**Two-station robotic welding cell**

**Who and why**
- Small fabrication shops and training centres order from our catalogue. They weld frames by hand and lose arc time while they load.
- We want a six-axis welding arm between two turning stations: it welds at one while a person loads the other.

**The arm**
- Carries 10 kg, centred up to 200 mm ahead of the tool face and 80 mm off its axis
- Reach: at least 1,400 mm from the vertical axis to the wrist centre
- Repeatability: ±0.2 mm
- Full turn about the vertical axis; station to station within 2 s
- At most 450 kg, for a 500 kg hoist

**Each station**
- 300 kg including the work frame, centred up to 120 mm off the turning axis
- Work 1,400 mm long, within a 500 mm turning radius
- Half a turn within 3 s
- Turning axis 850 to 1,100 mm above the floor
- Returns 350 A of weld current from the turning work

**Site and safety**
- Floor: 3.7 × 2.7 m, arm parked, on anchors; the customer fences it
- Spatter, grinding dust, 5 to 40 °C; work frames reach 80 °C
- Two shifts a day
- Every axis holds without power; each arm joint can be freed by hand, singly
- A closed cabinet with room for equipment of 400 × 250 × 550 mm

**Must fit**
- Tools to ISO 9409-1, 50 mm circle
- Our separate controller: six 260 V three-phase outputs up to 6.5 A for the arm, two of 4 A for the stations, 24 V, RS-485 for the arm's joint positions, and a resolver input for each station

**Business**
- 100 cells a year
- Build cost under $45,000, without controller and welding set

## Design

**Where the stations stand**

I start with the floor. A station for 1,400 mm work needs a frame of about 1,600 mm, and with its drive and tail support it grows to 2.2 m. Two of them end to end in front of the arm take 4.4 m, over the 3.7 m limit. Two parallel ones, left and right, fit, but every change of station is then a 180° swing. I splay each by 30°, so that they converge toward the front. The swing drops to 120°, which saves 0.4 s at 150°/s.

Each turning axis passes 1,128 mm from the arm's vertical axis. The farther end of a frame is then √(1,128² + 814²) = 1,391 mm away, just inside the required reach. Work of 500 mm radius still stays on its own side of the centre line: at the frame's tail end the axis is 570 mm from it, and the work takes 0.87 × 500 = 433 mm. The turning axis is 955 mm high. A 350 mm pedestal puts the shoulder at 965 mm, so the longest reach lies level with the work.

**Keeping weight off the arm**

The links are 705 mm from shoulder to elbow and 755 mm along the forearm, which runs 135 mm above the elbow. With the elbow at the end of its range, the wrist centre is 1,450 mm from the shoulder. The shoulder stands 100 mm ahead of the waist, which gives 1,550 mm.

The elbow's motor could sit at the elbow. It weighs 8.6 kg, so it alone would add 8.6 × 9.81 × 0.705 = 59 N m at the shoulder, before its gears and their housing. I put it beside the shoulder instead, where it works the forearm through a 180 mm crank and a rod parallel to the lower arm. The two wrist motors likewise sit behind the elbow and drive 12 mm shafts through the hollow forearm. The shafts wind up by about 0.5° at rated torque, but the gears after them divide that by 20.

With the lower arm level, the shoulder holds about 64 kg at the elbow, or 443 N m. The lower arm and rod bring the estimate to 600 N m. The elbow needs about 250 N m by estimate. At the wrist, the tool's 98 N acts up to 296 mm from the tilt axis: 29 N m.

**One gear train, three times**

The cost aim decides the main drives. Bought precision reducers would be quick to design in, but three large ones per arm are a heavy purchase. I use one train of three spur stages for waist, shoulder and elbow: 20/80, 13/57 and 14/94 teeth, 117.8 to 1. That makes 300 identical output wheels a year, enough to forge the blanks and hob them in batches. They are 42CrMo4.

The 2.5 kW shoulder and elbow motors give 8 × 117.8 × 0.95 = 895 N m rated. The 1.5 kW waist motor gives 537 N m. At 895 N m the last mesh carries 895 / 0.141 = 6.3 kN over 32 mm of tooth: about 1,100 MPa on the flanks. The teeth must be hardened for that, which isn't in the model yet, and their life is to be worked out. Each output wheel is one piece with its shaft, between two 100 × 140 mm tapered roller bearings. At the waist the wheel stands still on a post, and the cables pass through its 52 mm bore.

Play matters as much as strength. Just 0.01 mm in the last waist mesh becomes 0.01 × 1,550 / 141 = 0.11 mm at full reach. The intermediate shafts therefore sit in eccentric sleeves, turned at assembly until the teeth close up, and the motors slide into mesh.

Roll has two spur stages, 50 to 1, and gives 72 N m. Tilt has 60 to 1 and gives 41 N m. The flange has the same gearing, but its current is limited to give 20 N m.

The rod is the piece to watch. Its lever shrinks to 180 × cos 65° = 76 mm at the end of the elbow's travel, where the drive's peak of 2,237 N m makes 29 kN. On a section of 32 × 22 mm, pull and the bending from its offset shape add up to about 200 MPa. Ductile iron takes that, with a modest margin. A break would drop the forearm, so the rod is EN-GJS-500-7, whose yield of 320 MPa gives 320 / 200 = 1.6. Fatigue at its bends is still to be calculated.

**Iron, aluminium and steel**

At 100 cells a year, sand casting suits the hollow bodies: patterns are cheap, and cores make the gear rooms and cable ways. Base and turret are grey iron, since their weight sits low. Lower arm, crank, rod and forearm tube are ductile iron. Elbow housing and wrist fork are A356 aluminium, because the shoulder lifts them. Most outer walls of the castings get 1° or more of draft, with bosses where threads need depth. Pedestal, columns, beams and work frames are cut and welded S235, which needs no pattern.

**Turning 300 kg**

The load 120 mm off axis makes 300 × 9.81 × 0.12 = 353 N m. Half a turn in 3 s needs 1.4 rad/s². Even with all the mass at 500 mm radius that is 75 × 1.4 = 105 N m more, so 458 N m in total. A bought hollow reducer, rated at 490 N m, has main bearings that carry the faceplate directly. I buy it here, since the alternative is another housing and bearing set. With a spur pair in front it makes 125 to 1, and a 1.3 kW motor gives 419 N m continuously and 1,098 N m at peak. Speeding up rotor and gears takes 136 kg m² × 1.4 = 190 N m more. The sum of 648 N m draws 648 / 419 × 4 = 6.2 A, over the controller's 4 A.

Two 80 × 80 × 8 mm angles form the frame. With 300 kg at mid-span and 120 mm off the axis, one carries up to three quarters of it: 2,207 × 1,576 / 4 = 870 N m, or about 90 MPa when it bends about its weak axis. Each turn reverses it at the brace's welds, a range of 180 MPa; 2 million turns allow about 80. The rails must grow. A frame warmed by 60 K grows 1.2 mm, so the tail bearing slides in its bore, where it has 9 mm of seat to spare.

Weld current leaves through a copper shaft inside the reducer to two brushes of 10 cm² each. At 350 A that is 17.5 A/cm².

With the faceplate bare on the reducer, some of that current could stray through the bearings, pit them and burn out an earth wire. A 2 mm disc of glass-epoxy parts the two, and cups of the same material line the holes of the six M12 screws. Tightened to 30 kN each, at a friction of 0.15, the screws grip with 6 × 30,000 × 0.15 × 0.05 = 1,350 N m, above the drive's peak of 1,098 N m. At the other end, a 2 mm liner parts the tail bearing from its housing. It is pressed in before its bore is finished.

**Cables through turning joints**

One sleeved harness runs up the waist's axis, enters the hollow lower arm between the turret's cheeks and follows it to the elbow. Loose coils take up the turning: 800 mm of cable under the waist and 740 mm behind the elbow. The coils are tight, to keep base and elbow small: 90 mm radius for a 17 mm bundle in the base, and 48 mm for a 9 mm one behind the elbow. They need a flexing test, and more room if they fail. A fixed stop would cost the waist some of its full turn, so its stop pin rocks aside.

**Putting it together**

The waist gears go onto their post, and the turret is lowered over them on guide pins. The lower arm goes between the turret's cheeks, then gears, covers and motors from outside. The upper arm is built aside and hung on two screwed pivots. The harness is drawn in with its plugs on, and split glands close round it. For service, the connector box opens at the back, and gear covers and motors come off outward.

**Check against the brief**

- Payload: met at flange, 8 of 20 N m, and shoulder, about 600 of 895. Tilt needs about 37 of 41, as the flange's gears lean on it; its assumed efficiency of 85% must be measured to show that.
- Reach: met, 1,550 mm.
- Repeatability: to be tested.
- Full turn: met, ±180°. Change of station: about 1.4 s at rated torque, by an estimated inertia of 130 kg m²; to be tested.
- Arm mass: about 380 kg by estimate; to be weighed. The cell is about 1,210 kg.
- Station load: 458 of the reducer's 490 N m, but the rails must grow. Half turn: open; the customer must allow 6.2 A briefly, or the spur pair's ratio must rise.
- Work size: met, with 1,576 mm between end plates and 500 mm radius clear.
- Axis height: met, 955 mm.
- Weld return: to be tested. The brushes are rated at 400 A, and glass-epoxy parts the faceplate from the reducer and the tail bearing from its housing. Any current that still strays is to be measured, and the grip and stiffness of the insulated joints are to be checked, also when warm.
- Floor: met, about 3.3 × 2.4 m.
- Dust, spatter and temperature: lip seals, gaskets and covers are there; to be tested.
- Two-shift life: open until the main gears are hardened and the rails grow; then to be tested, coils first.
- Holding: met, with a brake in every motor; the shoulder's holds 12 × 117.8 = 1,413 N m. Six spring-return buttons free the arm's brakes singly, as long as they get 24 V. To free someone pinned in a power cut, a 24 V battery pack of 2 Ah comes with each cell, and is kept on its charger outside the fence. It plugs into the arm's signal socket in place of the controller and leaves the release line open, so it feeds the buttons alone. One brake takes 0.5 A, which the pack gives for about 2 / 0.5 = 4 hours. A freed shoulder or elbow drops, so the arm must be slung first; a sign must say so.
- Cabinet: met, 526 × 302 × 661 mm inside, with a 474 mm wide opening.
- Tool face: met, six M6 holes on a 50 mm circle. Controller: rated currents met, at most 6.5 A for an arm motor and 4 A for a station's; 24 V, RS-485 and resolvers are wired.
- Build cost: not costed. The shared gear train, the sand castings and the welded frames serve it.

Two more points remain. Roll, tilt and flange have no stops of their own, so the controller alone ends their ranges. Overrun, roll tears its harness and tilt hits the fork, so both still need stops. Some plate and casting edges are modelled square. Left so they could cut, so a note on every drawing has them broken by 0.3 mm, at the price of some deburring.

design.py (build123d, millimetres) builds the pieces and their assembly, and ends with product, the parts list, where each made piece names the folder of its shop programs. Its other words: bodies: what moves as one, the first standing still; joins: how the copies of a body hold; joints: a tree, each at 0 in the pose drawn; loops: pins that close a linkage; couples: gears, screws, belts and cables; followers: pushed along until they touch; order: each copy with the way it comes from, and how far; show: about six seconds of the product at work; stands: false if it is held, hung or bolted down; mounted: what a wall, door or bench holds; pushed: stays until it is moved on; carries: the load of its use; yearly: how many are made in a year; spec: the ratings, loads, sizes and flows of such a product; drives: what moves each axis; tools: tool points with their payload; harnesses: wires and cables with their ends, holds and runs, cut to length; tolerances: datums, sizes and fits that matter, by piece. Part 1 of 5:

FILE: design.py
"""Welding cell: a six-axis parallel-rod arm on a pedestal, between two turning stations."""

import math
from collections import defaultdict
from contextlib import contextmanager
from functools import cache

from build123d import *


def polar(radius, angle):
    return radius * math.cos(math.radians(angle)), radius * math.sin(math.radians(angle))


def circle_of(count, pitch_d, first=0):
    return [polar(pitch_d / 2, first + 360 * k / count) for k in range(count)]


def corners(x, y, at=(0, 0)):
    return [(at[0] + i * x, at[1] + j * y) for i, j in ((1, 1), (-1, 1), (-1, -1), (1, -1))]


def oblong(width, height, radius=0, at=(0, 0)):
    return [(*p, radius) if radius else p for p in corners(width / 2, height / 2, at)]


def heading(a, b):
    return math.degrees(math.atan2(b[1] - a[1], b[0] - a[0]))


def centres(stage):
    return stage[0] * (stage[1] + stage[2]) / 2


def ratio(*stages):
    return math.prod(wheel / pinion for _, pinion, wheel in stages)


def tight(d):
    """A shaft that is pressed or shrunk into a bore of d: 0.15% larger, which is over twice IT5 and stresses a steel hub to 320 MPa."""
    return round(1.0015 * d, 3)


def idler(a, to_a, b, to_b, side):
    """The place of a shaft at given distances from two others."""
    span = math.dist(a, b)
    x, y = polar(to_a, heading(a, b) + side * math.degrees(math.acos((to_a**2 + span**2 - to_b**2) / (2 * to_a * span))))
    return a[0] + x, a[1] + y


def sleeve_at(shaft, mate):
    """The centre of an eccentric sleeve, which lies beside the line from its shaft to the mating gear."""
    x, y = polar(THROW, heading(mate, shaft) + 90)
    return shaft[0] + x, shaft[1] + y


# ---- Axes and pose
PEDESTAL_H, SHOULDER_H, SHOULDER_X = 350, 615, 100
LOWER_ARM, CRANK, ELBOW_RISE, FOREARM, FLANGE = 705, 180, 135, 755, 85
SHOULDER_Z = PEDESTAL_H + SHOULDER_H
WAIST_POSE, SHOULDER_POSE, ELBOW_POSE, ROLL_POSE, TILT_POSE = 28.7, 39, 45, -50, -40
STATION_AT, STATION_H, STATION_SPLAY, STATION_POSE = (1370, -117), 955, 30, 43

# ---- Shop standards
DRAFT, EDGE, LEAD_IN = 1, 0.5, 0.8
EDGE_BREAK = 0.3
SEAT_FIT, BALL_FIT = 0.02, 0.006  # interference of roller bearings and keys, and of ball bearings
PUSH_FITS, PUSH_PLAY = ("6000", "61809", "32006", "WS22205"), 0.01  # these inner rings go on by hand, and are held between shoulders
END_FLOAT, SHIM = 0.3, 1  # shims are drawn at their middle thickness, and ground to suit at assembly
SPUR_PLAY, BEVEL_PLAY = 0.005, 0.01  # off each tooth of a mesh that is set at assembly, by an eccentric sleeve, a sliding motor or a shim
FIXED_PLAY, PROFILE_SHIFT = 0.025, 0.4
THROW, SLEEVES = 0.3, {"NJ204": 54, "NJ202": 42, "6000": 32}  # eccentric sleeves round the bearings of intermediate shafts
MOTOR_SLIDE = 0.5  # room round a motor's pilot, in which its pinion is pushed into mesh
GASKET_T, GASKET_GAP = 1.2, 1  # as cut, and as squeezed
CORD, CORD_ROOM = 2.5, (3.6, 1.95)  # O-rings, and the width and depth of their recess
PITCH = {3: 0.5, 4: 0.7, 5: 0.8, 6: 1, 8: 1.25, 10: 1.5, 12: 1.75, 16: 2}
CLEARANCE = {3: 3.4, 4: 4.5, 5: 5.5, 6: 6.6, 8: 9, 10: 11, 12: 13, 16: 18.5}
CAP_HEAD = {3: (5.5, 2.5), 4: (7, 3), 5: (8.5, 4), 6: (10, 5), 8: (13, 6), 10: (16, 8), 12: (18, 10), 16: (24, 14)}  # ISO 4762: head, key
SEALING_WASHERS = {8: (8.7, 14, 1), 12: (12.7, 19, 1.5)}  # bonded seals under screw heads in the oil: bore, outside, thickness
CLINCH_HOLE = 5.4  # self-clinching nut M4
DOWEL, SMALL_DOWEL, LARGE_DOWEL, GUIDE_PIN = (6, 12, 6), (4, 10, 5), (8, 20, 10), (8, 30, 10)  # ISO 2338: diameter, length, length below the joint
ZERO_PIN, ZERO_DOT = 6, (3, 1)  # each axis is homed by a gauge pin through two holes, or by two drilled dots in line
KEY_DEPTH, KEY_HEIGHT = {2: 1.2, 3: 1.8, 4: 2.5, 5: 3, 6: 3.5, 10: 5}, {10: 8}  # DIN 6885 by width: depth in the shaft, and height if not square
GLAND_D, TRUNK_GLAND_D, PLUG_D, PORT_D = 25, 32, 10, 16  # EN 62444 glands M25 and M32, DIN 906 oil plugs, sight glasses
GLANDS = {"Motor": (GLAND_D, 7.8), "Arm": (GLAND_D, 11.4), "Trunk": (TRUNK_GLAND_D, 16.8)}  # thread, bore as tightened
CLIP_BORE, CLIP_REACH, CLIP_T = 9.4, 13, 1.6  # DIN 3016 rubber-lined clip
BEARINGS = {  # ISO 15 and ISO 355: bore, outside, width, grams
    "32920": (100, 140, 25, 1150), "32918": (90, 125, 23, 830), "32916": (80, 110, 20, 550), "32006": (30, 55, 17, 170),
    "30202": (15, 35, 11.75, 55), "NJ204": (20, 47, 14, 110), "NJ202": (15, 35, 11, 47), "NKI100": (100, 130, 30, 1000),
    "WS22205": (25, 52, 23, 210), "2208": (40, 80, 23, 510), "61830": (150, 190, 20, 1200), "61809": (45, 58, 7, 40),
    "61807": (35, 47, 7, 30), "61906": (30, 47, 9, 50), "6002": (15, 32, 9, 30), "6000": (10, 26, 8, 19), "6800": (10, 19, 5, 5),
}
BEARING_KINDS = {"3": "tapered roller", "NJ": "cylindrical roller", "NKI": "needle roller", "WS": "sealed spherical roller", "2": "self-aligning ball", "6": "ball"}
SEALS = {100: (120, 10), 110: (130, 12), 70: (78, 5), 65: (85, 10), 45: (55, 4), 35: (47, 7), 25: (35, 7)}  # DIN 3760 by shaft: outside, width
END_CAPS = {52: 7, 48: 7, 32: 7}
LOCKNUTS = {"KM0": (10, 18, 4, 0.75), "KM1": (12, 22, 4, 1), "KM8": (40, 58, 9, 1.5), "KM14": (70, 92, 12, 2)}  # DIN 981: thread, outside, width, pitch
SHIM_RINGS = {15: 21, 16: 22}  # DIN 988: bore, outside
STUD_BUFFER = (25, 10, 6, 8)  # diameter, height, thread, its length

# ---- Pedestal
PEDESTAL_FLOOR, PEDESTAL_FLOOR_T, PEDESTAL_TOP, PEDESTAL_TOP_T = 800, 15, 700, 20
PEDESTAL_WALL, PEDESTAL_BEND, PEDESTAL_SEAM, PEDESTAL_RELIEF = 8, 16, 5, 2
PEDESTAL_INSIDE, PEDESTAL_LEAN = 384, 9
PEDESTAL_OPENINGS, PEDESTAL_ANCHORS = (320, 440), corners(305, 305)  # the anchors stand in the corners of the walls
ANCHOR_ACCESS = 40  # a socket on an extension reaches each anchor through the top

# ---- Base, from its mounting face
BASE_R, BASE_H, BASE_CROWN, BASE_BACK, BASE_WALL, FOOT_H = 265, 139, 153, -222, 7, 42
BASE_BACK_T = 12
BASE_BOLTS, BASE_BOLT_SEAT = [(0, 280), (260, -210), (-260, -210)], 25
FRONT_FOOT = [(-90, 240), (90, 240), (30, 301, 20), (-30, 301, 20)]
REAR_FOOT = [(262, 30), (200, 30), (200, -200), (223, -219, 5), (223, -250), (307, -250, 42)]
GUSSET, GUSSET_H = [(261, 28), (200, 28), (200, -183), (295, -183)], 92
STOP_Y, STOP_PIVOT, STOP_BOSS_Z, STOP_SLOT, STOP_SWING = 224, 115, 99, (70, 33), 32
STOP_PIN = (-100, (32, 39), (30, 41), (32, 85))
POST_SCREWS, POST_BOSS_Z = circle_of(8, 150, 22.5), 126
POST_BOSS_D, RIB_RAMP_R = 260, 220  # the boss under the post is wider than its flange, and the ribs run out on it at a low slope
CROWN_PAD = (153, 70, 151)  # middle, side, top
BASE_GLAND, BASE_EARTHS, EARTH_LUG_T, LOCK_WASHER = (0, 55), [(-14, 114), (-14, 100), (-14, 86)], 0.8, (5.3, 10, 0.6)
BASE_PLATE = [(203, -206, 8), (250, -40, 60), (245, 85, 30), (160, 196, 20), (-160, 196, 20), (-245, 85, 30), (-250, -40, 60), (-203, -206, 8)]
BASE_PLATE_Z, BASE_PLATE_T, BASE_PLATE_SCREWS = 8, 2, [(238, 68), (-238, 68), (194, -199), (-194, -199)]
BOX_SIDE = [(BASE_BACK - GASKET_GAP, 3), (BASE_BACK - GASKET_GAP, 139), (-279, 170), (-371.5, 170), (-426.5, 28), (-418, 3)]
BOX_HALF, BOX_PARTING, BOX_TOP, BOX_WALL = 220, 28, 170, 5
BOX_SCREWS, BOX_EARTH, BOX_OPENING, BOX_FLANGE = corners(185, 25, (0, 79)), (-185, 79), (346, 108, 6), 15
HATCH, HATCH_T, HATCH_OPENING, HATCH_EARTH = [(-219, -75, 4), (219, -75, 4), (207, 74, 4), (-207, 74, 4)], 5, (392, 112, 6), (-140, 30)
HATCH_SCREWS = corners(195, 67) + corners(65, 67)
BUTTON_D, BUTTON_L, BUTTONS = 16, 24, [(30 * k - 165, -315) for k in range(6)]  # one for each brake, in the order of the axes
SOCKET_X, SOCKET_AT, SOCKET_SIZE = (-69, 7), 77, (48, 124, 49)
SOCKET_SCREWS = corners(16, 51.5)  # size 16 B bulkhead housing
BOARD, BOARD_T, BOARD_X, BOARD_Z, STANDOFF = (124, 90), 1.6, 104, 70, 10
BOARD_HOLES = corners(57, 40)
CELL_AT, CELL_HOLES = (-4, -34), [(2.75, 6), (49.25, -6)]  # an AA cell's holder by its plus pin, and its two rivets

# ---- Gear train of axes 1 to 3: Z along the axis from the arm's middle, X toward the motor
MOTOR_STAGE, MIDDLE_STAGE, OUTPUT_STAGE = (1, 20, 80), (2, 13, 57), (3, 14, 94)  # module, pinion, wheel
MOTOR_AT, SLOW_AT = (240, 0), polar(centres(OUTPUT_STAGE), -12.5)
FAST_AT = idler(SLOW_AT, centres(MIDDLE_STAGE), MOTOR_AT, centres(MOTOR_STAGE), 1)
SHAFTS = {"Slow": ("NJ204", SLOW_AT, (0, 0)), "Fast": ("NJ202", FAST_AT, SLOW_AT)}  # bearings, place, and the place of the wheel that it drives
HUB_FACE, CASE_FACE, CASE_FLOOR, CASE_SPLIT, COVER_FACE, MOTOR_FACE = 120, 122, 132, 190, 211, 230
INNER_BEARING, OUTER_BEARING, WHEEL_END, WHEEL_ROOM = 135, 192, 217, 145
WHEEL_BORE, WHEEL_PILOT, WHEEL_TEETH, WHEEL_WEB, WHEEL_RIM = 52, 62, (156, 188), (169, 179), 127
WHEEL_TIP = OUTPUT_STAGE[0] * (OUTPUT_STAGE[2] / 2 + 1 - PROFILE_SHIFT)
WHEEL_SHAFT = (115, (WHEEL_PILOT - 0.03, HUB_FACE), (100, WHEEL_TEETH[0]), (99, 160), (118, OUTER_BEARING), (100, WHEEL_END))
WHEEL_SCREWS, WHEEL_DOWEL = circle_of(8, 79, 22.5), [(39.5, 0)]
SLOW_SHAFT = (118, (20, CASE_FLOOR), (tight(22), 154), (34, WHEEL_TEETH[0]), (50.4, WHEEL_TEETH[1]), (26, CASE_SPLIT), (20, 204))
SLOW_WHEEL = (CASE_FLOOR, (28, 134), (116.4, 154))
FAST_SHAFT = (121, (15, CASE_FLOOR), (19, 134), (31.6, 155), (21, 170), (tight(17), CASE_SPLIT), (15, 201))
FAST_WHEEL = (170, (32, 173), (82, 188), (32, 189), (23, CASE_SPLIT))
MAIN_PINION = (10, (tight(14), 36), (22, 58))  # from the motor's flange

# ---- Turret: X forward, Y left, Z from the floor
TURRET_PLAN = [(141, 165), (-1, 165, 10), (-72, 222), (-221, 222), (-240, 205), (-244, 0), (-242, -18), (-103, -165), (141, -165), (183, 0, 650)]
WAIST_ROOM = [(118, 138, 15), (-4, 138, 15), (-76, 198, 15), (-212, 198, 15), (-198, -20, 15), (-90, -138, 15), (118, -138, 15)]
PAN_Z, PAN_FACE, DECK_Z, LEDGE_Z, CHEEK_IN, CHEEK_OUT = 584, 598, 703, 903, 98, 166
DECK_PAD, LID_T = 2, 5
NECK = [(107, 523), (107.8, 567), (139, 567), (139.3, PAN_Z)]
HOUSING_R, HOUSING_END_R, SHOULDER_TRAIN, WAIST_TRAIN = 160, 90, 25, 137.5
WAIST_Z, NECK_BEARING = DECK_Z - MOTOR_FACE, 538
TURRET_TOP, LUG, LUG_EYE, LUG_Y = 1123, [(100, 1124), (-68, 1124, 32), (-56, 995), (40, 1050)], (-30, 1086), (169, 189)
PAN_SCREWS = [(128, 150), (145, 75), (145, -75), (128, -150), (60, -153), (-85, -152), (-175, -70), (-226, 60), (-226, 196),
              (-150, 210), (-74, 210), (60, 153)]
PAN_DOWELS = [(95, -152), (-226, 125)]
COVER_SCREWS = [*(polar(152, a) for a in range(75, 286, 30)), (140, 115), (140, -115), (258, 79), (258, -79), (315, 30), (315, -30)]
COVER_DOWELS = [(-152.5, 0), (220, -90)]
COVER_PLUGS = [(220, -66), (220, 66), (0, -105), (0, 105)]  # on either side the lowest drains; under the dome one fills, and one sets the oil at the seal's lip
COVER_BOSS = [(135, -28, 6), (182, -28, 5), (182, -58, 8), (298, -58, 14), (298, 58, 14), (182, 58, 8), (182, 28, 5), (135, 28, 6)]
DOME_ARC, LOW_DOME_ARC = ((HOUSING_R, COVER_FACE), (131, 248), (90, 272)), ((HOUSING_R, COVER_FACE), (128, 233), (90, 247))
DOME_WALL, DOME_SEAT = 5, 7
DOME_SCREWS = circle_of(3, 194, 60)
LID_SCREWS, CABLE_HOLE, WAIST_PLUG, DRAIN_PLUG = circle_of(4, 156, 45), (125, 732), (-125, -55), (-175, 20)
CABLE_SLEEVE = (19, 25)
LEVEL_PLUG = Plane((-130, -136.5, 676), z_dir=(*polar(1, heading(*TURRET_PLAN[6:8]) - 90), 0))  # the oil stands in the upper bearing, well below the cable's bore
SHOULDER_RANGE, OVERRUN = (-100, 110), 2  # a buffer is met so many degrees beyond a range
SHOULDER_BUFFERS = corners(134, 110.5, (SHOULDER_X, 0))
WAIST_ZERO_Z, SHOULDER_ZERO = 538, (126, 108)  # the height of one gauge pin; the other's angle from upright, and its level
CABLE_TUBE, CABLE_TUBE_Z, GUIDE_SCREWS = (48, 32), 450, circle_of(3, 40)  # it turns with the turret, inside the post
GUIDE_T, GUIDE_WIDTH, GUIDE_GLAND = 4, 46, (70, 34, -46)
WAIST_POST = (498, (69.9, 503), (178, 521), (100, WAIST_Z + HUB_FACE))
WAIST_POST_BORE = (498, (WHEEL_BORE, WAIST_Z + HUB_FACE - 6), (WHEEL_PILOT, WAIST_Z + HUB_FACE))
WAIST_SPACER, WAIST_SPACER_BORE = (NECK_BEARING + 25, (112, WAIST_Z + 160)), 100.1
CARRIER_END, NEEDLE_SEAT, CRANK_SEAL = 75, 90, 110  # a lip seal in the carrier's end closes the needle bearing, and runs on the crank
CARRIER = (CARRIER_END, (148, 84), (150, 106), (159, 110), (200, CASE_FACE))
CARRIER_BORE = (CARRIER_END, (SEALS[CRANK_SEAL][0], CARRIER_END + SEALS[CRANK_SEAL][1]), (118, NEEDLE_SEAT), (130, CASE_FACE))
CARRIER_SCREWS = circle_of(6, 182, 30)

# ---- Motors: side, corner, length, pilot, rotor diameter
WAIST_MOTOR, SHOULDER_MOTOR, STATION_MOTOR = (100, 26, 122, 80, 58), (100, 26, 185, 80, 58), (100, 17, 150, 80, 58)
ROLL_MOTOR, WRIST_MOTOR = (70, 14, 171, 40, 36), (70, 6, 126, 40, 36)
MOTOR_SCREWS, SMALL_MOTOR_SCREWS, REAR_SCREWS = corners(42.5, 42.5), corners(26, 26), corners(27, 27)
ROLL_REAR_SCREWS, MOTOR_FLANGE_T, ROLL_FLANGE_T, RESOLVER_CAP = corners(14, 29), 10, 8, (40, 38, 16)
MOTOR_BOX, STATION_BOX, BOX_HALF_WIDTH = (-52, 90, 27), (-60, 108, 44), 54  # from, to, depth
BOX_NOTCH, BOX_FLUTE_R, BOX_FLUTES = (16, 20), 10, [(112, 24), (112, -24), (35, 61.5), (35, -61.5)]  # of the station's box
BOX_RIM, BOX_FLOOR = 9, 4

# ---- Lower arm, crank and rod: X along the link, Y forward, Z left
ARM_HALF, HEAD_HALF, ARM_WALL, HEAD_R, CHEEK_R, ARM_BACK = 92, 72, 6, 42, 125, -18
ARM_BODY = [(0, ARM_BACK), (548, ARM_BACK), (513, 106), (470, 122), (0, 140)]
ARM_NECK = [(500, ARM_BACK - 1), (700, ARM_BACK - 1), (715, 38), (639, 60), (500, 108)]
ARM_ROOM = [(-140, -140), (135, -140), (172, -22), (172, -11), (500, -11), (480, 110), (468, 114.5), (45, 131), (45, 150), (-140, 150)]
HEAD_ROOM = [(470, -10), (665, -10), (665, 44), (470, 106)]
ACCESS, ACCESS_AT = (66, 76), (485, 45)
ACCESS_SCREWS = corners(27, 32)
BUFFER, BUFFER_AT, BUFFER_SCREWS = (40, 84, 16), (488, 135), [(0, 30), (0, -30)]
BRACKET, BRACKET_T, BRACKET_GLAND, BRACKET_SCREWS = (28, 57, 36), 5, 39, [(19, -8), (19, 8)]  # foot, upright, width
ARM_BRACKET_AT, ARM_EARTH = (150, 45), Plane((145, 118, 40), x_dir=(1, 0, 0), z_dir=(0, -1, 0))
EYE_R, EYE_Z, ROD_Z, CRANK_HUB_R, CRANK_Z, EAR_Z = 37, (-47, -12), (-47, -25), 70, (-73, -15), -49
ROD_PARTING, ROD_BEARING = -36, -44
ROD_OUTLINE = [(0, -31), (165, -31, 40), (250, -7, 40), (450, -7, 40), (535, -33, 40), (705, -33), (705, 20), (655, 30, 12), (640, 55, 8),
               (615, 55, 8), (562, 1, 15), (530, 1, 40), (458, 25, 40), (245, 25, 40), (162, 1, 40), (0, 1)]
ROD_PIN = (-58, (21.98, ROD_BEARING), (25 - PUSH_PLAY, -21), (31, -16))
ELBOW_RANGE, ELBOW_ZERO = (-60, 65), (-30, 38)  # the gauge pin's place from the elbow
GREASE_RING_T = 0.3
ELBOW_CAP, ELBOW_CAP_Z = 48, 46  # an end cap closes each of the elbow's bearings toward the arm's hollow
ELBOW_PIVOT = (55, (30 - PUSH_PLAY, HEAD_HALF + GREASE_RING_T), (34.47, 90), (36, 108), (33, 113), (86, 119))

# ---- Upper arm: X left, Y up from the forearm's axis, Z forward from the elbow
ROLL_STAGES = (0.8, 20, 125), (1.25, 17, 136)
ROLL_MOTOR_AT = (-128, 0)
ROLL_IDLER_AT = idler((0, 0), centres(ROLL_STAGES[1]), ROLL_MOTOR_AT, centres(ROLL_STAGES[0]), -1)
ROLL_CASE = [(0, 0, 103), (*ROLL_IDLER_AT, 61), (*ROLL_MOTOR_AT, 45)]
ROLL_FACE, ROLL_SPLIT, ROLL_FLOOR, COLLAR_END = 12, 26, 82, 277
BARREL = [(0, 80), (103, 80), (71, 120), (71, 211), (77, 215), (77, 250), (74, 252), (74, 256), (80, 258), (80, COLLAR_END), (0, COLLAR_END)]
ELBOW_IN, ELBOW_OUT, EAR_OUT, LOAD_PAD_OUT = 74, 112, 105, 100
ELBOW_SIDE = [(-177, 0), (-177, 80), (-169, 111), (-83, 174), (-40, 222), (-10, 222), (-10, 27), (-104, 27)]
ELBOW_FRONT = [(ELBOW_IN, -185), (110, -185), (110, -83), (66, -15), (40, -50), (ELBOW_IN, -85)]
LOAD_PAD, LOAD_BOSSES = [(-44, 100), (44, 100), (44, 163), (-44, 163)], [(35, 176), (-35, 176), (0, 240)]
ROLL_SCREWS = [*(polar(96, a) for a in (-123, -57, -10, 40, 90)), (-124, -43), (-146, 42)]
ROLL_FLAT, ROLL_RELIEF, ROLL_RELIEF_Z = (120, 20, 0, (0, -107)), (130, 40, 10, (0, -112)), 21
ROLL_DOWELS, ROLL_PLUG = [polar(96, 15), (-163, 0)], (-80, 78)
TUBE = (8, (65, 38), (70, 50), (67, 53), (75.05, 84), (80, 108), (84, 240), (90, 263), (110, 279), (116, 284), (116, 104, 500), (104, 535), (84, 582))
TUBE_CORE = (8, (40, 28), (40, 52, 36), (52, 108), (52, 64, 120), (64, 268), (64, 96, 294), (96, 84, 500), (84, 524), (84, 52, 552), (52, 40, 558), (40, 582))
TUBE_BORE, TUBE_REAR_SCREWS, TUBE_FRONT_SCREWS = 46, [polar(28, a) for a in (60, 90, 120, 240, 270, 300)], circle_of(6, 66, 30)
TUBE_REAR_DOWEL, TUBE_FRONT_DOWEL = [polar(28, 30)], [polar(33, 60)]
ROLL_WHEEL = (51, (96, 62), (172.5, 78), (90, 84))  # shrunk on, so that its key can be as small as the tube's wall wants
ROLL_SHAFT = (18, (10 - PUSH_PLAY, ROLL_SPLIT), (tight(12), 42), (16, 60), (23.75, 80), (13, ROLL_FLOOR), (10 - PUSH_PLAY, 90))
ROLL_IDLER = (ROLL_SPLIT, (17, 28), (101.6, 37), (24, 42))
REAR_COVER = [(104, -166, 6), (146, -10, 150), (95, 86, 80), (-40, 88, 200), (-172, 62, 60), (-172, -40, 40), (-84, -88, 10), (-14, -88, 8),
              (2, -108, 8), (5, -166, 6)]
REAR_PLATE, REAR_END, REAR_DISC = (-164, -159), -219, (150, -228)
REAR_COVER_SCREWS = [(95, -157), (14, -157), (126, -30), (58, 76), (-120, 63), (-103, -67)]
REAR_GLAND, REAR_CLIP, REAR_WALL = (40, -130), (66, -20), 5  # the clip by its radius and angle
DRUM, DRUM_BORE = (-212, (70, -156)), (-212, (64, -159), (0, -156))
DRUM_SCREWS, DRUM_PLUG_X, DRUM_TIE_Z = corners(18, 20.5), 20.5, -207
DRUM_NOTCH, DRUM_NOTCH_Z = oblong(36, 38, 6, (-24, 23)), -196

# ---- Drive of axes 5 and 6, turning with the tube
REAR_STAGE, FRONT_STAGE, RING_STAGE, MITRE_STAGE = (0.8, 20, 60), (0.8, 20, 50), (1.25, 10, 80), (3, 14, 14)
SHAFT_X = 16
WRIST_MOTOR_X, CARTRIDGE_X = SHAFT_X + centres(REAR_STAGE), SHAFT_X + centres(FRONT_STAGE)
DRIVE_CASE, DRIVE_FLOOR, DRIVE_FACE = (-22, 10), -4, -30
DRIVE_OUTLINE = [(83, 35, 6), (36, 35, 20), (16, 47, 20), (-16, 47, 20), (-36, 35, 20), (-83, 35, 6),
                 (-83, -35, 6), (-36, -35, 20), (-16, -47, 20), (16, -47, 20), (36, -35, 20), (83, -35, 6)]
DRIVE_ROOM = [(62, 0, 9), (56, 16, 9), (24, 35, 12), (-24, 35, 12), (-56, 16, 9), (-62, 0, 9), (-56, -16, 9), (-24, -35, 12), (24, -35, 12), (56, -16, 9)]
DRIVE_SCREWS, DRIVE_DOWELS = corners(6, 41), [(72, 0), (-72, 0)]
SMALL_PINION = (-5, (tight(8), 8), (17.6, 26))  # from the motor's flange
LONG_SHAFT = (-21, (tight(9), -5), (10, 8), (12, 603), (10, 619), (tight(8), 630))
SHAFT_WHEEL, SHAFT_PINION = (0, (49.6, 7)), (619, (17.6, 630))

# ---- Wrist: X along the tilt axis, Z forward from the wrist centre
WRIST_BLOCK, WRIST_PLATE, WRIST_R, FORK_IN, FORK_OUT, FORK_THROAT = (140, 110, 16), (-175, -143), 70, 32, 62, -72
FORK_SCREWS, FORK_DOWELS, WRIST_COVER_SCREWS = corners(56, 43), [(20, 45), (-20, -45)], circle_of(8, 124, 22.5)
FORK_FLOOR, FORK_BEARING, FORK_BOSS = 36, (37, 44), 68
FORK_PLUG = (22, -131)
CARTRIDGE = (-122, (60, -116), (39.97, -81))
CARTRIDGE_BORE = (-122, (35, -110.25), (30, -92.75), (35, -81))  # two tapered roller bearings back to back
CARTRIDGE_FLATS, CARTRIDGE_SCREWS = 41, [(0, 25), (0, -25)]
CARTRIDGE_WHEEL = (-134, (41.6, -127), (20, -122))
RING_SCREWS, TRUNNION_SCREWS, TRUNNION_DOWELS = circle_of(6, 60), circle_of(6, 28), circle_of(2, 34, 30)
RING_SPACER, RING_SPACER_BORE = (FORK_BEARING[1], (49, CARTRIDGE_X + 9)), 45.1
TRUNNION = (27, (15.98, 30), (45 - PUSH_PLAY, 58), (72, 63), (49, 64), (45 - PUSH_PLAY, 71))
MITRE_HUB, MITRE_D, MITRE_FACE = (24, (35, 31)), 44, 10
CROSS_SHAFT = (13, (16, 32), (45 - PUSH_PLAY, 43.97), (15.95, 60))
RING_HUB, RING_HUB_BORE, DRIVE_PINS = (44, *TRUNNION[2:]), 16, [(15, 0), (-15, 0)]
DRIVE_PIN_HOLE = DOWEL[0] + 0.01
WRIST_COVER, COVER_SEAT = (59, (107.9, FORK_OUT), (140, 68), (140, 66, 77), (32, 80)), 67
WRIST_COVER_BORE = (59, (80, 64), (58, 71 + SHIM), (52, 73), (0, 80))
TILT_HALF, TILT_R, TILT_NOSE, TILT_TAIL = 30, 36, 70, -46
FLANGE_SHAFT = (-41, (LOCKNUTS["KM1"][0], -34), (15, 12), (16, 32), (24, 53), (30, 62), (35, 73), (63, FLANGE))  # ISO 9409-1-50: 63 h8
FLANGE_BORE = (-41, (0, FLANGE - 6), (31.5, FLANGE))  # 31.5 H7
FLANGE_HOLES, FLANGE_DOWEL = [polar(25, a) for a in (45, 90, 135, 225, 270, 315)], [(25, 0)]  # six M6 and a 6 H7 on the 50 circle

# ---- Stations: X left, Y up from the axis, Z from the faceplate toward the tail
FRAME_L, FRAME_T, RAIL, RAIL_T, RAIL_X, RAIL_Y = 1600, 12, 80, 8, 220, -20
RAIL_HOLES = [(x, 250 * k + z) for k in range(-2, 4) for x, z in ((60, -125), (28, -185), (28, -65))]
FACEPLATE_D, FACEPLATE_T, FACEPLATE_HUB, FACEPLATE_BOSS = 360, 16, -48, -30
HUB_DISC = (FACEPLATE_HUB, (150, FACEPLATE_HUB + 2), (63.97, FACEPLATE_HUB + 4.5))  # insulates the faceplate, and stands proud so that dust can't bridge it
SCREW_CUP = (-45.8, (15.9, -27.5), (27.9, -8))
SCREW_CUP_BORE = (-45.8, (CLEARANCE[12], -25.5), (25, -8))
WASHER_M12 = (13, 24, 2.5)
FRAME_SCREWS = [polar(140, a + b) for a in range(0, 360, 90) for b in (-15, 15)]
TAIL_SCREWS, TAIL_DOWEL = circle_of(4, 100), [polar(50, 45)]
FRAME_DOWELS = circle_of(2, 200, 45)
HEAD_OUTLINE, HEAD_BULGE = [(-120, -250), (120, -250), (120, 128, 40), (-120, 128, 40)], 125
HEAD_FRONT, HEAD_SPLIT, HEAD_BACK, STOCK_FOOT = -53, -131, -184, -250
HEAD_SCREWS, HEAD_DOWELS = [*corners(108, 66), (65, 115), (-65, 115), (50, -232), (-50, -232)], [(90, 98), (0, -232)]
STATION_STAGE, REDUCER_RATIO = (2, 52, 110), 59
STATION_MOTOR_AT, SIGHT_GLASS_AT, HEAD_PLUG_AT = polar(centres(STATION_STAGE), -110), (29, -123), (95, -173)
HEAD_SCREW_SEAT, CAST_CHAMFER, PRY_DEPTH = HEAD_BACK + 5, 4, 8
PRY_NOTCHES = [oblong(30, 26, 6, (130, -200)), oblong(30, 26, 6, (-130, -200)), [(115, 101, 6), (131, 117, 6), (109, 139, 6), (93, 123, 6)]]
HEAD_FILLER = Plane((-108, 116, -100), z_dir=(-1, 1, 0))
HEAD_DRAIN = (0, -208)
REDUCER_SCREWS, OUTPUT_SCREWS, REDUCER_SEAT = circle_of(8, 176, 22.5), circle_of(6, 100), -75
STATION_PINION, STATION_WHEEL = (-166, (108, -146)), (-165, (224, -150), (70, -135))
STATION_NUT, STATION_NUT_SEAT = -166, -157  # a locknut, sunk in the wheel, clamps it on the reducer's input
STATION_WHEEL_BORE = (STATION_WHEEL[0], (70, STATION_NUT_SEAT), (45, STATION_WHEEL[-1][-1]))
HOOD_HALF, HOOD_END, HOOD_R, HOOD_SLOPE, HOOD_WALL = 94, -386, 40, [(92, -257), (16, -386)], 5
HOOD_SCREWS = [(0, 104), (78, -104)]
HOOD_LUG, HOOD_SEAT, HOOD_SEAT_WIDTH = HEAD_BACK - 7, HEAD_BACK - 5, 16  # the lugs are milled flat under the screws' heads
BRUSH_SCREWS = [(106, 4), (106, -40)]
WELD_SHAFT, SLIP_RING = (-264, (tight(24), -202), (25, FACEPLATE_HUB + 5), (tight(24), -8)), (-264, (90, -202))
BRUSH, BRUSHES_AT = (40, 25), (-206, -235)  # two faces of 10 cm2 carry 400 A at 20 A/cm2
TAIL_Z, TAIL_HALF, TAIL_R = 1745, 70, 62
TAIL_FOOT = [(-110, -250), (110, -250), (110, -222), (64, -196), (64, -150), (-64, -150), (-64, -196), (-110, -222)]
TAIL_COVER_SCREWS, TAIL_COVER_T, TAIL_RELIEF, TAIL_STUD, PLAIN_WASHER = corners(35, 35), 12, (120, 7), 45, (8.4, 16, 1.6)
TAIL_SPINDLE = (-155, (24.95, -145), (130, -130), (48, -66), (40, -44), (37, -41), (40, -30))
TAIL_CAP = (52, (tight(40), 66), (75, 72))
TAIL_LINER = (-TAIL_HALF, (tight(84), -33))  # insulates the tail bearing
BEAM, BEAM_WALL, BEAM_ENDS, BEAM_H = 120, 5, (-20, 1645), 100
BEAM_VENT = (10, 30)  # diameter, and distance from the head end
BEAM_PLATE, BEAM_PLATE_H = (190, 165, 25), 110
BEAM_SCREWS, BEAM_DOWELS, BEAM_PORT = corners(78, 51, (0, 15)), [(78, 14), (-78, 14)], (0, -30, 50)
COLUMN, COLUMN_WALL, COLUMN_T = 160, 6, 20  # four columns join the beams to headstocks and tailstocks
COLUMN_H = STATION_H + STOCK_FOOT
COLUMN_TOP, COLUMN_FOOT, COLUMN_SCREWS, COLUMN_ANCHORS = (230, 180), (260, 190), corners(96, 50), corners(108, 70)
COLUMN_JACKS = corners(108, 35)

# ---- Cabinet: width, depth, height
CABINET_AT, CABINET, CABINET_TOP, CABINET_SHIFT = (595, -687), (530, 308, 665), (490, 288, 300), (-5, 3)
CABINET_T, CABINET_RETURN = 2, 28
CABINET_ANCHORS, CABINET_PORT = corners(210, 110), 120

# ---- Keys: width, length, shaft, middle
SLOW_KEY, FAST_KEY, ROLL_KEY, IDLER_KEY = (6, 18, 22, 143), (5, 16, 17, 180), (10, 28, 75, 68.5), (4, 12, 12, 34)
REAR_KEY, FRONT_KEY, CARTRIDGE_KEY, MITRE_KEY = (3, 14, 9, -13), (2, 8, 8, 624.5), (3, 10, 10, -127.5), (5, 16, 16, 22.5)
STATION_KEY, REDUCER_KEY = (6, 18, 19, 28), (6, 18, 45, -146)


# ======== Features, used inside BuildPart
ORIGIN = [(0, 0)]
SIDE = Plane.XZ  # points are (x, z), levels run to the right
ACROSS = Plane.YZ  # points are (y, z), levels run along x


def outline(points):
    """A sketch through (x, y) corners; a third number rounds the corner."""
    runs = []
    for before, here, after in zip([points[-1], *points], points, [*points[1:], points[0]]):
        corner = Vector(here[:2])
        if len(here) == 2:
            runs.append([corner])
            continue
        a, b = ((Vector(p[:2]) - corner).normalized() for p in (before, after))
        half = math.acos(a.dot(b)) / 2
        leg, crown = here[2] / math.tan(half), here[2] / math.sin(half) - here[2]
        runs.append([corner + a * leg, corner + (a + b).normalized() * crown, corner + b * leg])
    return joined(runs)


def joined(runs):
    """A sketch of corners (one point) and arcs (three points), joined by straight lines."""
    edges = []
    for run, after in zip(runs, [*runs[1:], runs[0]]):
        if len(run) == 3:
            edges.append(Edge.make_three_point_arc(*run))
        if (Vector(run[-1]) - Vector(after[0])).length > 1e-6:
            edges.append(Edge.make_line(run[-1], after[0]))
    face = Face(Wire(edges))
    return face if face.normal_at().Z > 0 else joined([run[::-1] for run in runs[::-1]])


def belt(*circles):
    """The sketch that a belt encloses round (x, y, radius) circles, listed anticlockwise."""
    leaves = [heading(a, b) - math.degrees(math.acos((a[2] - b[2]) / math.dist(a[:2], b[:2]))) for a, b in zip(circles, [*circles[1:], circles[0]])]
    return joined([[Vector(x, y) + Vector(polar(r, on + (off - on) % 360 * f)) for f in (0, 0.5, 1)]
                   for (x, y, r), on, off in zip(circles, [leaves[-1], *leaves], leaves)])


def inset(points, wall):
    """An anticlockwise outline moved inward."""
    moved = []
    for before, here, after in zip([points[-1], *points], points, [*points[1:], points[0]]):
        turn = (heading(here, after) - heading(before, here) + 180) % 360 - 180
        x, y = polar(wall / math.cos(math.radians(turn / 2)), heading(before, here) + turn / 2 + 90)
        moved.append((here[0] + x, here[1] + y, *(r - math.copysign(wall, turn) for r in here[2:])))
    return moved


def flipped(points, side):
    return [(side * p[0], *p[1:]) for p in points]


def pad(shape, start, end, on=Plane.XY, taper=0, mode=Mode.ADD):
    """Extrudes a sketch or outline between two levels; with a taper it narrows toward the end."""
    prism = extrude(shape if isinstance(shape, Face) else outline(shape), abs(end - start), taper=taper, mode=Mode.PRIVATE)
    return add(on.offset(start) * (prism if end > start else prism.mirror(Plane.XY)), mode=mode)


def pocket(shape, start, end, on=Plane.XY, taper=0):
    pad(shape, start, end, on, taper, Mode.SUBTRACT)


def bevelled(shape, start, end, bevel):
    """A drafted pad whose far edges are chamfered."""
    rise = math.copysign(bevel, end - start)
    prism = pad(shape, start, end - rise, taper=DRAFT)
    if bevel:
        extrude(prism.faces().sort_by(Axis.Z)[-1 if rise > 0 else 0], bevel, taper=45)


def spun(profile, at=ORIGIN, on=Plane.XY, mode=Mode.ADD):
    """Revolves a (radius, level) profile about the normal at each place."""
    face = Plane.XZ * (profile if isinstance(profile, Face) else outline(profile))
    solid = revolve(face, Axis.Z, mode=Mode.PRIVATE)
    add([solid.moved(on.location * Pos(*p)) for p in at], mode=mode)


def boss(d, start, end, at=ORIGIN, on=Plane.XY, taper=0, mode=Mode.ADD):
    spun([(0, start), (d / 2, start), (d / 2 - abs(end - start) * math.tan(math.radians(taper)), end), (0, end)], at, on, mode)


def bore(d, start, end, at=ORIGIN, on=Plane.XY, taper=0):
    boss(d, start, end, at, on, taper, Mode.SUBTRACT)


def tapped(d, start, end, at=ORIGIN, on=Plane.XY):
    """Blind threads, with the core hole and the drill's point beyond them."""
    way, core = math.copysign(1, end - start), (d - PITCH[d]) / 2
    floor = end + way * 2.5 * PITCH[d]
    spun([(0, start), (d / 2, start), (d / 2, end), (core, end), (core, floor), (0, floor + way * core * math.tan(math.radians(20)))], at, on, Mode.SUBTRACT)


def counterbored(d, start, seat, end, at, on=Plane.XY):
    """Clearance holes for cap screws, whose heads bear at the seat."""
    head, shank = math.ceil(CAP_HEAD[d][0] + 1) / 2, CLEARANCE[d] / 2
    spun([(0, start), (head, start), (head, seat), (shank, seat), (shank, end), (0, end)], at, on, Mode.SUBTRACT)


def dowel_holes(face, way, at, on=Plane.XY, pin=DOWEL):
    """Reamed holes for a dowel's part on one side of a joint, with the drill's run-out beyond them."""
    end, r = face + pin[1] * (way > 0) - pin[2], pin[0] / 2
    spun([(0, face), (r, face), (r, end), (r - 0.1, end), (r - 0.1, end + way), (0, end + way * (1 + 0.35 * r))], at, on, Mode.SUBTRACT)


def drilled(d, depth, on):
    """A hole that is drilled against a plane's normal, with the drill's point beyond its depth."""
    spun([(0, 2), (d / 2, 2), (d / 2, -depth), (0, -depth - 0.3 * d)], ORIGIN, on, Mode.SUBTRACT)


def fit_bore(d, mouth, end, at=ORIGIN, on=Plane.XY):
    """The seat of a bearing, sleeve or seal, with a lead-in at its mouth."""
    lead = math.copysign(LEAD_IN, end - mouth)
    spun([(0, mouth), (d / 2 + LEAD_IN, mouth), (d / 2, mouth + lead), (d / 2, end), (0, end)], at, on, Mode.SUBTRACT)


def seat(code, face, way, shaft, mate, on=Plane.XY, play=0):
    """A blind seat for a bearing in its eccentric sleeve, relieved so that only the outer ring bears on its floor."""
    _, d, width, _ = BEARINGS[code]
    fit_bore(SLEEVES[code], face, face + way * (width + play), [sleeve_at(shaft, mate)], on)
    bore(d - 6, face, face + way * (width + play + 1), [sleeve_at(shaft, mate)], on)


def cord_recess(pilot, face, way, at=ORIGIN, on=Plane.XY):
    """The room of the O-ring round a motor's pilot."""
    bore(pilot + 2 * CORD_ROOM[0], face, face + way * CORD_ROOM[1], at, on)


def stepped(steps):
    """Corners of a turned contour: a first level, then (diameter, to level) or (diameter, to diameter, to level)."""
    level, points = steps[0], []
    for step in steps[1:]:
        points += [p for p in ((step[0] / 2, level), (step[-2] / 2, step[-1])) if p not in points]
        level = step[-1]
    return points


def contour(outside, inside=0):
    """The half section of a turned piece, with a lead-in chamfer on each square outer edge."""
    inside = inside if isinstance(inside, tuple) else (outside[0], (inside, outside[-1][-1]))
    ring, points = [Vector(p) for p in stepped(outside) + stepped(inside)[::-1]], []
    for before, here, after in zip([ring[-1], *ring], ring, [*ring[1:], ring[0]]):
        a, b = before - here, after - here
        if here.X > 0 and b.normalized().cross(a.normalized()).Z > 0.99 and min(a.length, b.length) > 1.5 * EDGE:
            points += [here + a.normalized() * EDGE, here + b.normalized() * EDGE]
        else:
            points.append(here)
    return [(p.X, p.Y) for p in points]


def turned(outside, inside=0):
    spun(contour(outside, inside))


def widest(steps):
    """The two levels of a contour's largest diameter: on a gear, its teeth."""
    points = stepped(steps)
    return tuple(z for r, z in points if r == max(points)[0])


def pinion_of(stage):
    """Module, teeth, profile shift and play; a pinion of under 17 teeth is shifted outward, and its wheel inward."""
    return stage[0], stage[1], PROFILE_SHIFT * (stage[1] < 17), SPUR_PLAY


def wheel_of(stage):
    return stage[0], stage[2], -pinion_of(stage)[2], FIXED_PLAY if stage in (REAR_STAGE, FRONT_STAGE) else SPUR_PLAY


def flank(module, count, shift, play, shares=(0, 0.4, 1)):
    """(radius, half the tooth's angle) from root to tip of a 20 degree involute."""
    pitch, pressure = module * count / 2, math.radians(20)
    base, root, tip = pitch * math.cos(pressure), pitch + (shift - 1.25) * module, pitch + (shift + 1) * module
    half = (math.pi / 2 + 2 * shift * math.tan(pressure) - play / module) / count + math.tan(pressure) - pressure
    low = max(base, root)
    rolls = [(r, math.acos(min(base / r, 1))) for r in (root, *(low + share * (tip - low) for share in shares))]
    return [(r, math.degrees(half - math.tan(a) + a)) for r, a in rolls]


def teeth(gear, start, end):
    """Turns the rim of a blank into spur teeth; a tooth stands on +X."""
    count, runs = gear[1], []
    root, *curve = flank(*gear, (0, 0.1, 0.3, 0.6, 1)) if count < 17 else flank(*gear)
    arcs = [curve[k:k + 3] for k in range(0, len(curve) - 1, 2)]
    for k in range(count):
        middle = 360 * k / count
        runs += [[polar(root[0], middle - root[1])], *([polar(r, middle - a) for r, a in arc] for arc in arcs),
                 *([polar(r, middle + a) for r, a in arc[::-1]] for arc in arcs[::-1]), [polar(root[0], middle + root[1])]]
    rim, tip = root[0] - 0.1, curve[-1][0] + 1
    spun([(rim, start), (tip, start), (tip, end), (rim, end)], mode=Mode.SUBTRACT)
    pad(Face(joined(runs).outer_wire(), [Wire.make_circle(rim)]), start, end)


def bevel_teeth(module, count, mate, width, shift, back, front):
    """A straight bevel gear with its apex at the origin, between a front and a back face on +Z; a tooth stands on +X."""
    cone = math.atan2(count, mate)
    along, out = Vector(math.sin(cone), 0, math.cos(cone)), Vector(math.cos(cone), 0, -math.sin(cone))
    distance, virtual = module * math.hypot(count, mate) / 2, count / math.cos(cone)
    toe = 1 - width / distance
    root, *curve = flank(module, virtual, shift, BEVEL_PLAY)
    heel = along * distance + out * (root[0] - module * virtual / 2)
    spun([(0, front), (heel.X * toe - 1, front), (heel.X * toe, heel.Z * toe), (heel.X, heel.Z), (heel.X - 1, back), (0, back)])
    side = [(root[0] - 0.3, root[1]), *curve]
    section = [polar(r, -a) for r, a in side] + [polar(r, a) for r, a in side[::-1]]
    points = [along * distance + out * (x - module * virtual / 2) + Vector(0, y, 0) for x, y in section]
    tooth = Solid.make_loft([Wire.make_polygon([p * f for p in points]) for f in (toe + 0.01, 0.99)], ruled=True)
    with PolarLocations(0, count):
        add(tooth)


def keyseat(width, length, d, middle):
    pocket(belt((0, middle - (length - width) / 2, width / 2), (0, middle + (length - width) / 2, width / 2)), d / 2 - KEY_DEPTH[width], d, ACROSS)


def keyway_top(width, d):
    return d / 2 + KEY_HEIGHT.get(width, width) - KEY_DEPTH[width] + 0.2


def keyway(width, d, start, end):
    pocket([(0, -width / 2), (keyway_top(width, d), -width / 2), (keyway_top(width, d), width / 2), (0, width / 2)], start, end)


def hexagon(flats):
    return circle_of(6, flats / math.cos(math.radians(30)))


def plate(shape, thickness, *holes):
    """A flat piece with through holes, each (diameter, places)."""
    with BuildPart() as piece:
        pad(shape, 0, thickness)
        for d, at in holes:
            bore(d, 0, thickness, at)
    return piece.part


def shim(inside, outside):
    return plate(Face(Wire.make_circle(outside / 2)), SHIM, (inside, ORIGIN))


def gasket(outside, opening, d, places):
    with BuildPart() as piece:
        add(plate(outside, GASKET_T, (CLEARANCE[d], places)))
        pocket(opening, 0, GASKET_T)
    return piece.part


def lathe_piece(outside, inside=0):
    with BuildPart() as piece:
        turned(outside, inside)
    return piece.part


def pinion(steps, stage, key=None):
    """A pinion cut on its shaft."""
    with BuildPart() as piece:
        turned(steps)
        teeth(pinion_of(stage), *widest(steps))
        if key:
            keyseat(*key)
    return piece.part


def wheel(steps, gear, key, inside=None):
    """A spur gear with a keyed bore, which is plain or has the steps of inside."""
    with BuildPart() as piece:
        turned(steps, inside or key[2])
        teeth(gear, *widest(steps))
        keyway(key[0], key[2], steps[0], steps[-1][-1])
    return piece.part


def sleeve_steps(code):
    return 0, (SLEEVES[code] + 2 * SEAT_FIT, BEARINGS[code][2])


def eccentric_sleeve(code):
    """A shaft's two sleeves are chilled, and set at the angle at which its pinion meshes without play; a dot marks the thick side."""
    _, d, width, _ = BEARINGS[code]
    with BuildPart() as piece:
        turned(sleeve_steps(code))
        fit_bore(d, width, 0, [(THROW, 0)])
        drilled(1, 0.5, sleeve_dot(code))
    return piece.part


def sleeve_dot(code):
    return Plane((1.5 - SLEEVES[code] / 2, 0, BEARINGS[code][2]))


# ======== Pedestal and base
def make_pedestal_floor():
    return plate(oblong(PEDESTAL_FLOOR, PEDESTAL_FLOOR, 10), PEDESTAL_FLOOR_T, (PEDESTAL_OPENINGS[0], ORIGIN), (22, PEDESTAL_ANCHORS))


def make_pedestal_top():
    return plate(oblong(PEDESTAL_TOP, PEDESTAL_TOP, 10), PEDESTAL_TOP_T, (PEDESTAL_OPENINGS[1], ORIGIN), (16, BASE_BOLTS), (ANCHOR_ACCESS, PEDESTAL_ANCHORS))

def pedestal_flat():
    """Half a wall in the flat: the ends of its bend line, the bend's angle, and the flange's outline across and along that line."""
    lean = math.radians(PEDESTAL_LEAN)
    height = (PEDESTAL_H - PEDESTAL_FLOOR_T - PEDESTAL_TOP_T - PEDESTAL_WALL * math.sin(lean)) / math.cos(lean)
    slant, bend = math.atan(math.sin(lean)), math.acos(math.sin(lean) ** 2)
    foot = PEDESTAL_INSIDE - PEDESTAL_BEND * math.tan(bend / 2) / math.cos(slant)
    head, length = foot - height * math.tan(slant), height / math.cos(slant)
    low, high = (polar(x - PEDESTAL_SEAM, math.degrees(slant)) for x in (foot, head))
    return (foot, 0), (head, height), math.degrees(bend), [(0, 0), low, (high[0], length + high[1]), (0, length)]


def make_pedestal_wall():
    """One of two halves: a leaning face with half of each side bent from it."""
    foot, head, bend, flange = pedestal_flat()
    along = (Vector(head) - Vector(foot)).normalized()
    edge = Plane(foot, x_dir=(along.Y, -along.X, 0), z_dir=(0, 0, 1))
    hinge = Axis((*foot, -PEDESTAL_BEND), along)
    with BuildPart() as piece:
        pad([(0, 0), foot, head, (0, head[1])], 0, PEDESTAL_WALL)
        relieved = flange[-1][1] - PEDESTAL_RELIEF
        section = outline([(0, 0), (relieved, 0), (relieved, PEDESTAL_WALL), (0, PEDESTAL_WALL)])
        revolve(edge * (Plane.YZ * section), hinge, bend)
        add(pad(flange, 0, PEDESTAL_WALL, edge, mode=Mode.PRIVATE).rotate(hinge, bend))
        mirror(about=Plane.YZ)
    return piece.part


def make_seam_strip():
    """Backs the welded seam between the pedestal's halves."""
    return plate(oblong(40, 300), PEDESTAL_WALL)


def base_plan(wall=0):
    return belt((0, 0, BASE_R - wall), (-196, BASE_BACK - 4, 18 - wall), (196, BASE_BACK - 4, 18 - wall))


@cache
def base_casting():
    with BuildPart() as toe:
        pad(FRONT_FOOT, 0, 96, taper=DRAFT)
        pocket([(262, 97), (302, 54), (302, 97)], -100, 100, ACROSS)
    with BuildPart() as wing:
        pad(GUSSET, 0, GUSSET_H, taper=DRAFT)
        split(bisect_by=Plane((262, 30, GUSSET_H - 1), z_dir=(0.65, -0.11, 1)), keep=Keep.BOTTOM)
        pad(REAR_FOOT, 0, FOOT_H, taper=DRAFT)
        mirror(about=Plane.YZ)
    with BuildPart() as room:
        pad(base_plan(BASE_WALL), 0, BASE_H - 9, taper=DRAFT)
        spun([(0, 120), (170, 120), (170, BASE_H - 8), (115, BASE_CROWN - 12), (0, BASE_CROWN - 12)])
        boss(POST_BOSS_D, BASE_CROWN, POST_BOSS_Z, taper=5, mode=Mode.SUBTRACT)
        for angle in (0, 60, 120, 180, 215, 325):
            pocket([(88, -5), (300, -5), (300, 5), (88, 5)], BASE_CROWN, 75, Plane.XY.rotated((0, 0, angle)), 1.5)
        spun([(0, 70), (RIB_RAMP_R, 70), (88, POST_BOSS_Z), (0, POST_BOSS_Z)])  # the cable guide turns here
        bore(26, BASE_PLATE_Z, BASE_PLATE_Z + 18, BASE_PLATE_SCREWS)
        pocket(oblong(94, 90, 8, (0, STOP_Y + 12)), BASE_H, STOP_BOSS_Z, taper=2)
        pocket(oblong(480, 2 * BASE_BACK_T, 0, (0, BASE_BACK)), BASE_H, -1)
    with BuildPart() as piece:
        pad(base_plan(), 0, BASE_H, taper=DRAFT)
        split(bisect_by=SIDE.offset(-BASE_BACK), keep=Keep.BOTTOM)
        spun([(0, BASE_H), (188, BASE_H), (120, BASE_CROWN), (0, BASE_CROWN)])
        for side in (1, -1):
            pad(oblong(CROWN_PAD[1], CROWN_PAD[1], 0, (side * CROWN_PAD[0], 0)), BASE_H, CROWN_PAD[2], taper=3)
        add([toe.part, wing.part])
        add(room.part, mode=Mode.SUBTRACT)
        bore(64, POST_BOSS_Z, BASE_CROWN, taper=2)
        pocket(inset(oblong(*STOP_SLOT, 8, (0, STOP_Y)), 3), 90, BASE_H)
    return piece.part


def board_places():
    return [(side * BOARD_X + x, BOARD_Z + z) for side in (1, -1) for x, z in BOARD_HOLES]


def make_base():
    with BuildPart() as piece:
        add(base_casting())
        bore(70, POST_BOSS_Z, BASE_CROWN)
        pocket(oblong(*STOP_SLOT, 7, (0, STOP_Y)), STOP_BOSS_Z, BASE_H)
        counterbored(12, POST_BOSS_Z, POST_BOSS_Z + 2, BASE_CROWN, POST_SCREWS)
        bore(32, BASE_BOLT_SEAT, 100, BASE_BOLTS)
        bore(CLEARANCE[16], 0, BASE_BOLT_SEAT, BASE_BOLTS)
        bore(12, -BASE_R, -185, [(0, STOP_PIVOT)], SIDE)
        for d, places in ((6, BOX_SCREWS), (5, BASE_EARTHS), (TRUNK_GLAND_D, [BASE_GLAND])):
            bore(d, -BASE_BACK, -BASE_BACK - BASE_BACK_T, places, SIDE)
        tapped(3, -BASE_BACK, -BASE_BACK - 7, board_places(), SIDE)
        tapped(5, BASE_PLATE_Z, BASE_PLATE_Z + 10, BASE_PLATE_SCREWS)
    return piece.part


def make_base_plate():  # the harness coils on it as the waist turns
    return plate(BASE_PLATE, BASE_PLATE_T, (CLEARANCE[5], BASE_PLATE_SCREWS))


def make_stop_pin():
    """Hangs upright by its weight, and rocks aside so that the waist makes a full turn before it is stopped."""
    with BuildPart() as piece:
        turned(STOP_PIN)
        bore(12.2, -20, 20, on=SIDE)
    return piece.part


BOX_ZERO = Plane((0, -280, WAIST_ZERO_Z - PEDESTAL_H), z_dir=(0, -1, 0))


def socket_face():
    low, high = BOX_SIDE[4], BOX_SIDE[3]
    y, z = polar(1, heading(low, high))
    return Plane((0, low[0] + y * SOCKET_AT, low[1] + z * SOCKET_AT), x_dir=(1, 0, 0), z_dir=(0, -z, y))


@cache
def connector_box_casting():
    front = [(BOX_HALF - 1, 0), (BOX_HALF, BOX_PARTING), (207, BOX_TOP + 3), (-207, BOX_TOP + 3), (-BOX_HALF, BOX_PARTING), (1 - BOX_HALF, 0)]
    with BuildPart() as room:
        pad([(BASE_BACK - BOX_FLANGE, 8), (BASE_BACK - BOX_FLANGE, 140), (-281, 162), (-362, 162), (-414, 28), (-408, 8)], -BOX_HALF, BOX_HALF, ACROSS)
        pad(inset(front, BOX_WALL), 200, 450, SIDE, mode=Mode.INTERSECT)
    with BuildPart() as piece:
        pad(BOX_SIDE, -BOX_HALF, BOX_HALF, ACROSS)
        pad(front, 200, 450, SIDE, mode=Mode.INTERSECT)
        pad(oblong(28, 16, 3, (0, -272)), 160, 196, taper=2)  # at the waist's zero, the gauge pin goes through it into the pan's finger
        add(room.part, mode=Mode.SUBTRACT)
        pocket(oblong(*BOX_OPENING, (0, BOARD_Z)), -BASE_BACK, -BASE_BACK + 16, SIDE)
        pocket(oblong(*HATCH_OPENING), -14, 1, socket_face())
    return piece.part


def make_connector_box():
    with BuildPart() as piece:
        add(connector_box_casting())
        bore(CLEARANCE[6], -BASE_BACK, -BASE_BACK + BOX_FLANGE, BOX_SCREWS, SIDE)
        bore(BUTTON_D, 160, BOX_TOP, BUTTONS)
        bore(4, 0, -13, HATCH_SCREWS, socket_face())
        tapped(5, BOX_FLANGE - BASE_BACK, BOX_FLANGE - BASE_BACK - 8.5, [BOX_EARTH], SIDE)
        drilled(ZERO_PIN, 18, BOX_ZERO)
    return piece.part


def make_box_gasket():
    return gasket(oblong(400, 132, 4, (0, BOARD_Z)), oblong(*BOX_OPENING, (0, BOARD_Z)), 6, BOX_SCREWS)


def make_hatch_gasket():
    return gasket(HATCH, oblong(*HATCH_OPENING), 4, HATCH_SCREWS)


def make_hatch():
    """The box's whole back: it carries the sockets, and opens straight on the cell, the plugs, the earth screws and the box's own screws."""
    with BuildPart() as piece:
        add(plate(HATCH, HATCH_T, (CLEARANCE[4], HATCH_SCREWS), (5, [HATCH_EARTH])))
        for x in SOCKET_X:
            pocket(oblong(35, 86, 4, (x, 0)), 0, HATCH_T)
            bore(4, 0, HATCH_T, around((x, 0), SOCKET_SCREWS))
    return piece.part


def make_measuring_board():
    return plate(oblong(*BOARD), BOARD_T, (3.2, BOARD_HOLES), (2.7, around(CELL_AT, CELL_HOLES)))


def make_brake_board():
    return plate(oblong(*BOARD), BOARD_T, (3.2, BOARD_HOLES))


# ======== Turret and its three gear trains
WAIST_CASE = Plane((0, 0, WAIST_Z), x_dir=(*polar(1, WAIST_TRAIN), 0), z_dir=(0, 0, 1))
LEFT_CASE, RIGHT_CASE = (Plane((SHOULDER_X, 0, SHOULDER_Z), x_dir=Vector(0, 0, -1).rotate(Axis.Y, SHOULDER_TRAIN), z_dir=(0, s, 0)) for s in (1, -1))
PAN_ZERO = Plane((-245, 0, WAIST_ZERO_Z), z_dir=(-1, 0, 0))
UPRIGHT = Plane((SHOULDER_X, 0, SHOULDER_Z), x_dir=(0, 0, 1), z_dir=(0, 1, 0))  # the lower arm at zero
ARM_ZERO = Plane((0, 0, SHOULDER_ZERO[1]), z_dir=(*polar(1, SHOULDER_ZERO[0]), 0)).offset(CHEEK_R)
CHEEK_ZERO = Plane(UPRIGHT.location * ARM_ZERO.offset(40).location)


def pear(grown=0):
    return belt((0, 0, HOUSING_R + grown), (*MOTOR_AT, HOUSING_END_R + grown))


def make_waist_post():
    top = WAIST_POST[-1][-1]
    with BuildPart() as piece:
        turned(WAIST_POST, WAIST_POST_BORE)
        bore(12, 503, 521, POST_SCREWS)
        tapped(12, top, top - 26, WHEEL_SCREWS)
        dowel_holes(top, -1, WHEEL_DOWEL)
    return piece.part


def make_waist_spacer():  # sets the preload of the waist's bearings
    return lathe_piece(WAIST_SPACER, WAIST_SPACER_BORE)


@cache
def pan_casting():
    with BuildPart() as piece:
        pad(TURRET_PLAN, PAN_FACE, PAN_Z, taper=DRAFT)
        spun([(0, NECK[0][1]), *NECK, (0, PAN_Z)])
        pad(oblong(52, 40, 3, (-STOP_Y, 0)), PAN_FACE, 530, taper=5)  # the finger that meets the stop pin
        spun([(0, 520), (54, 520), (66, 566), (96, 577), (122, 577), (124, PAN_FACE), (0, PAN_FACE)], mode=Mode.SUBTRACT)
        pad(belt((*SLOW_AT, 35), (*FAST_AT, 28)), PAN_FACE - WAIST_Z, CASE_FLOOR, WAIST_CASE, DRAFT)
    return piece.part


def shaft_seats(face, way, on=Plane.XY):
    for code, shaft, mate in SHAFTS.values():
        seat(code, face, way, shaft, mate, on, END_FLOAT * (way > 0))
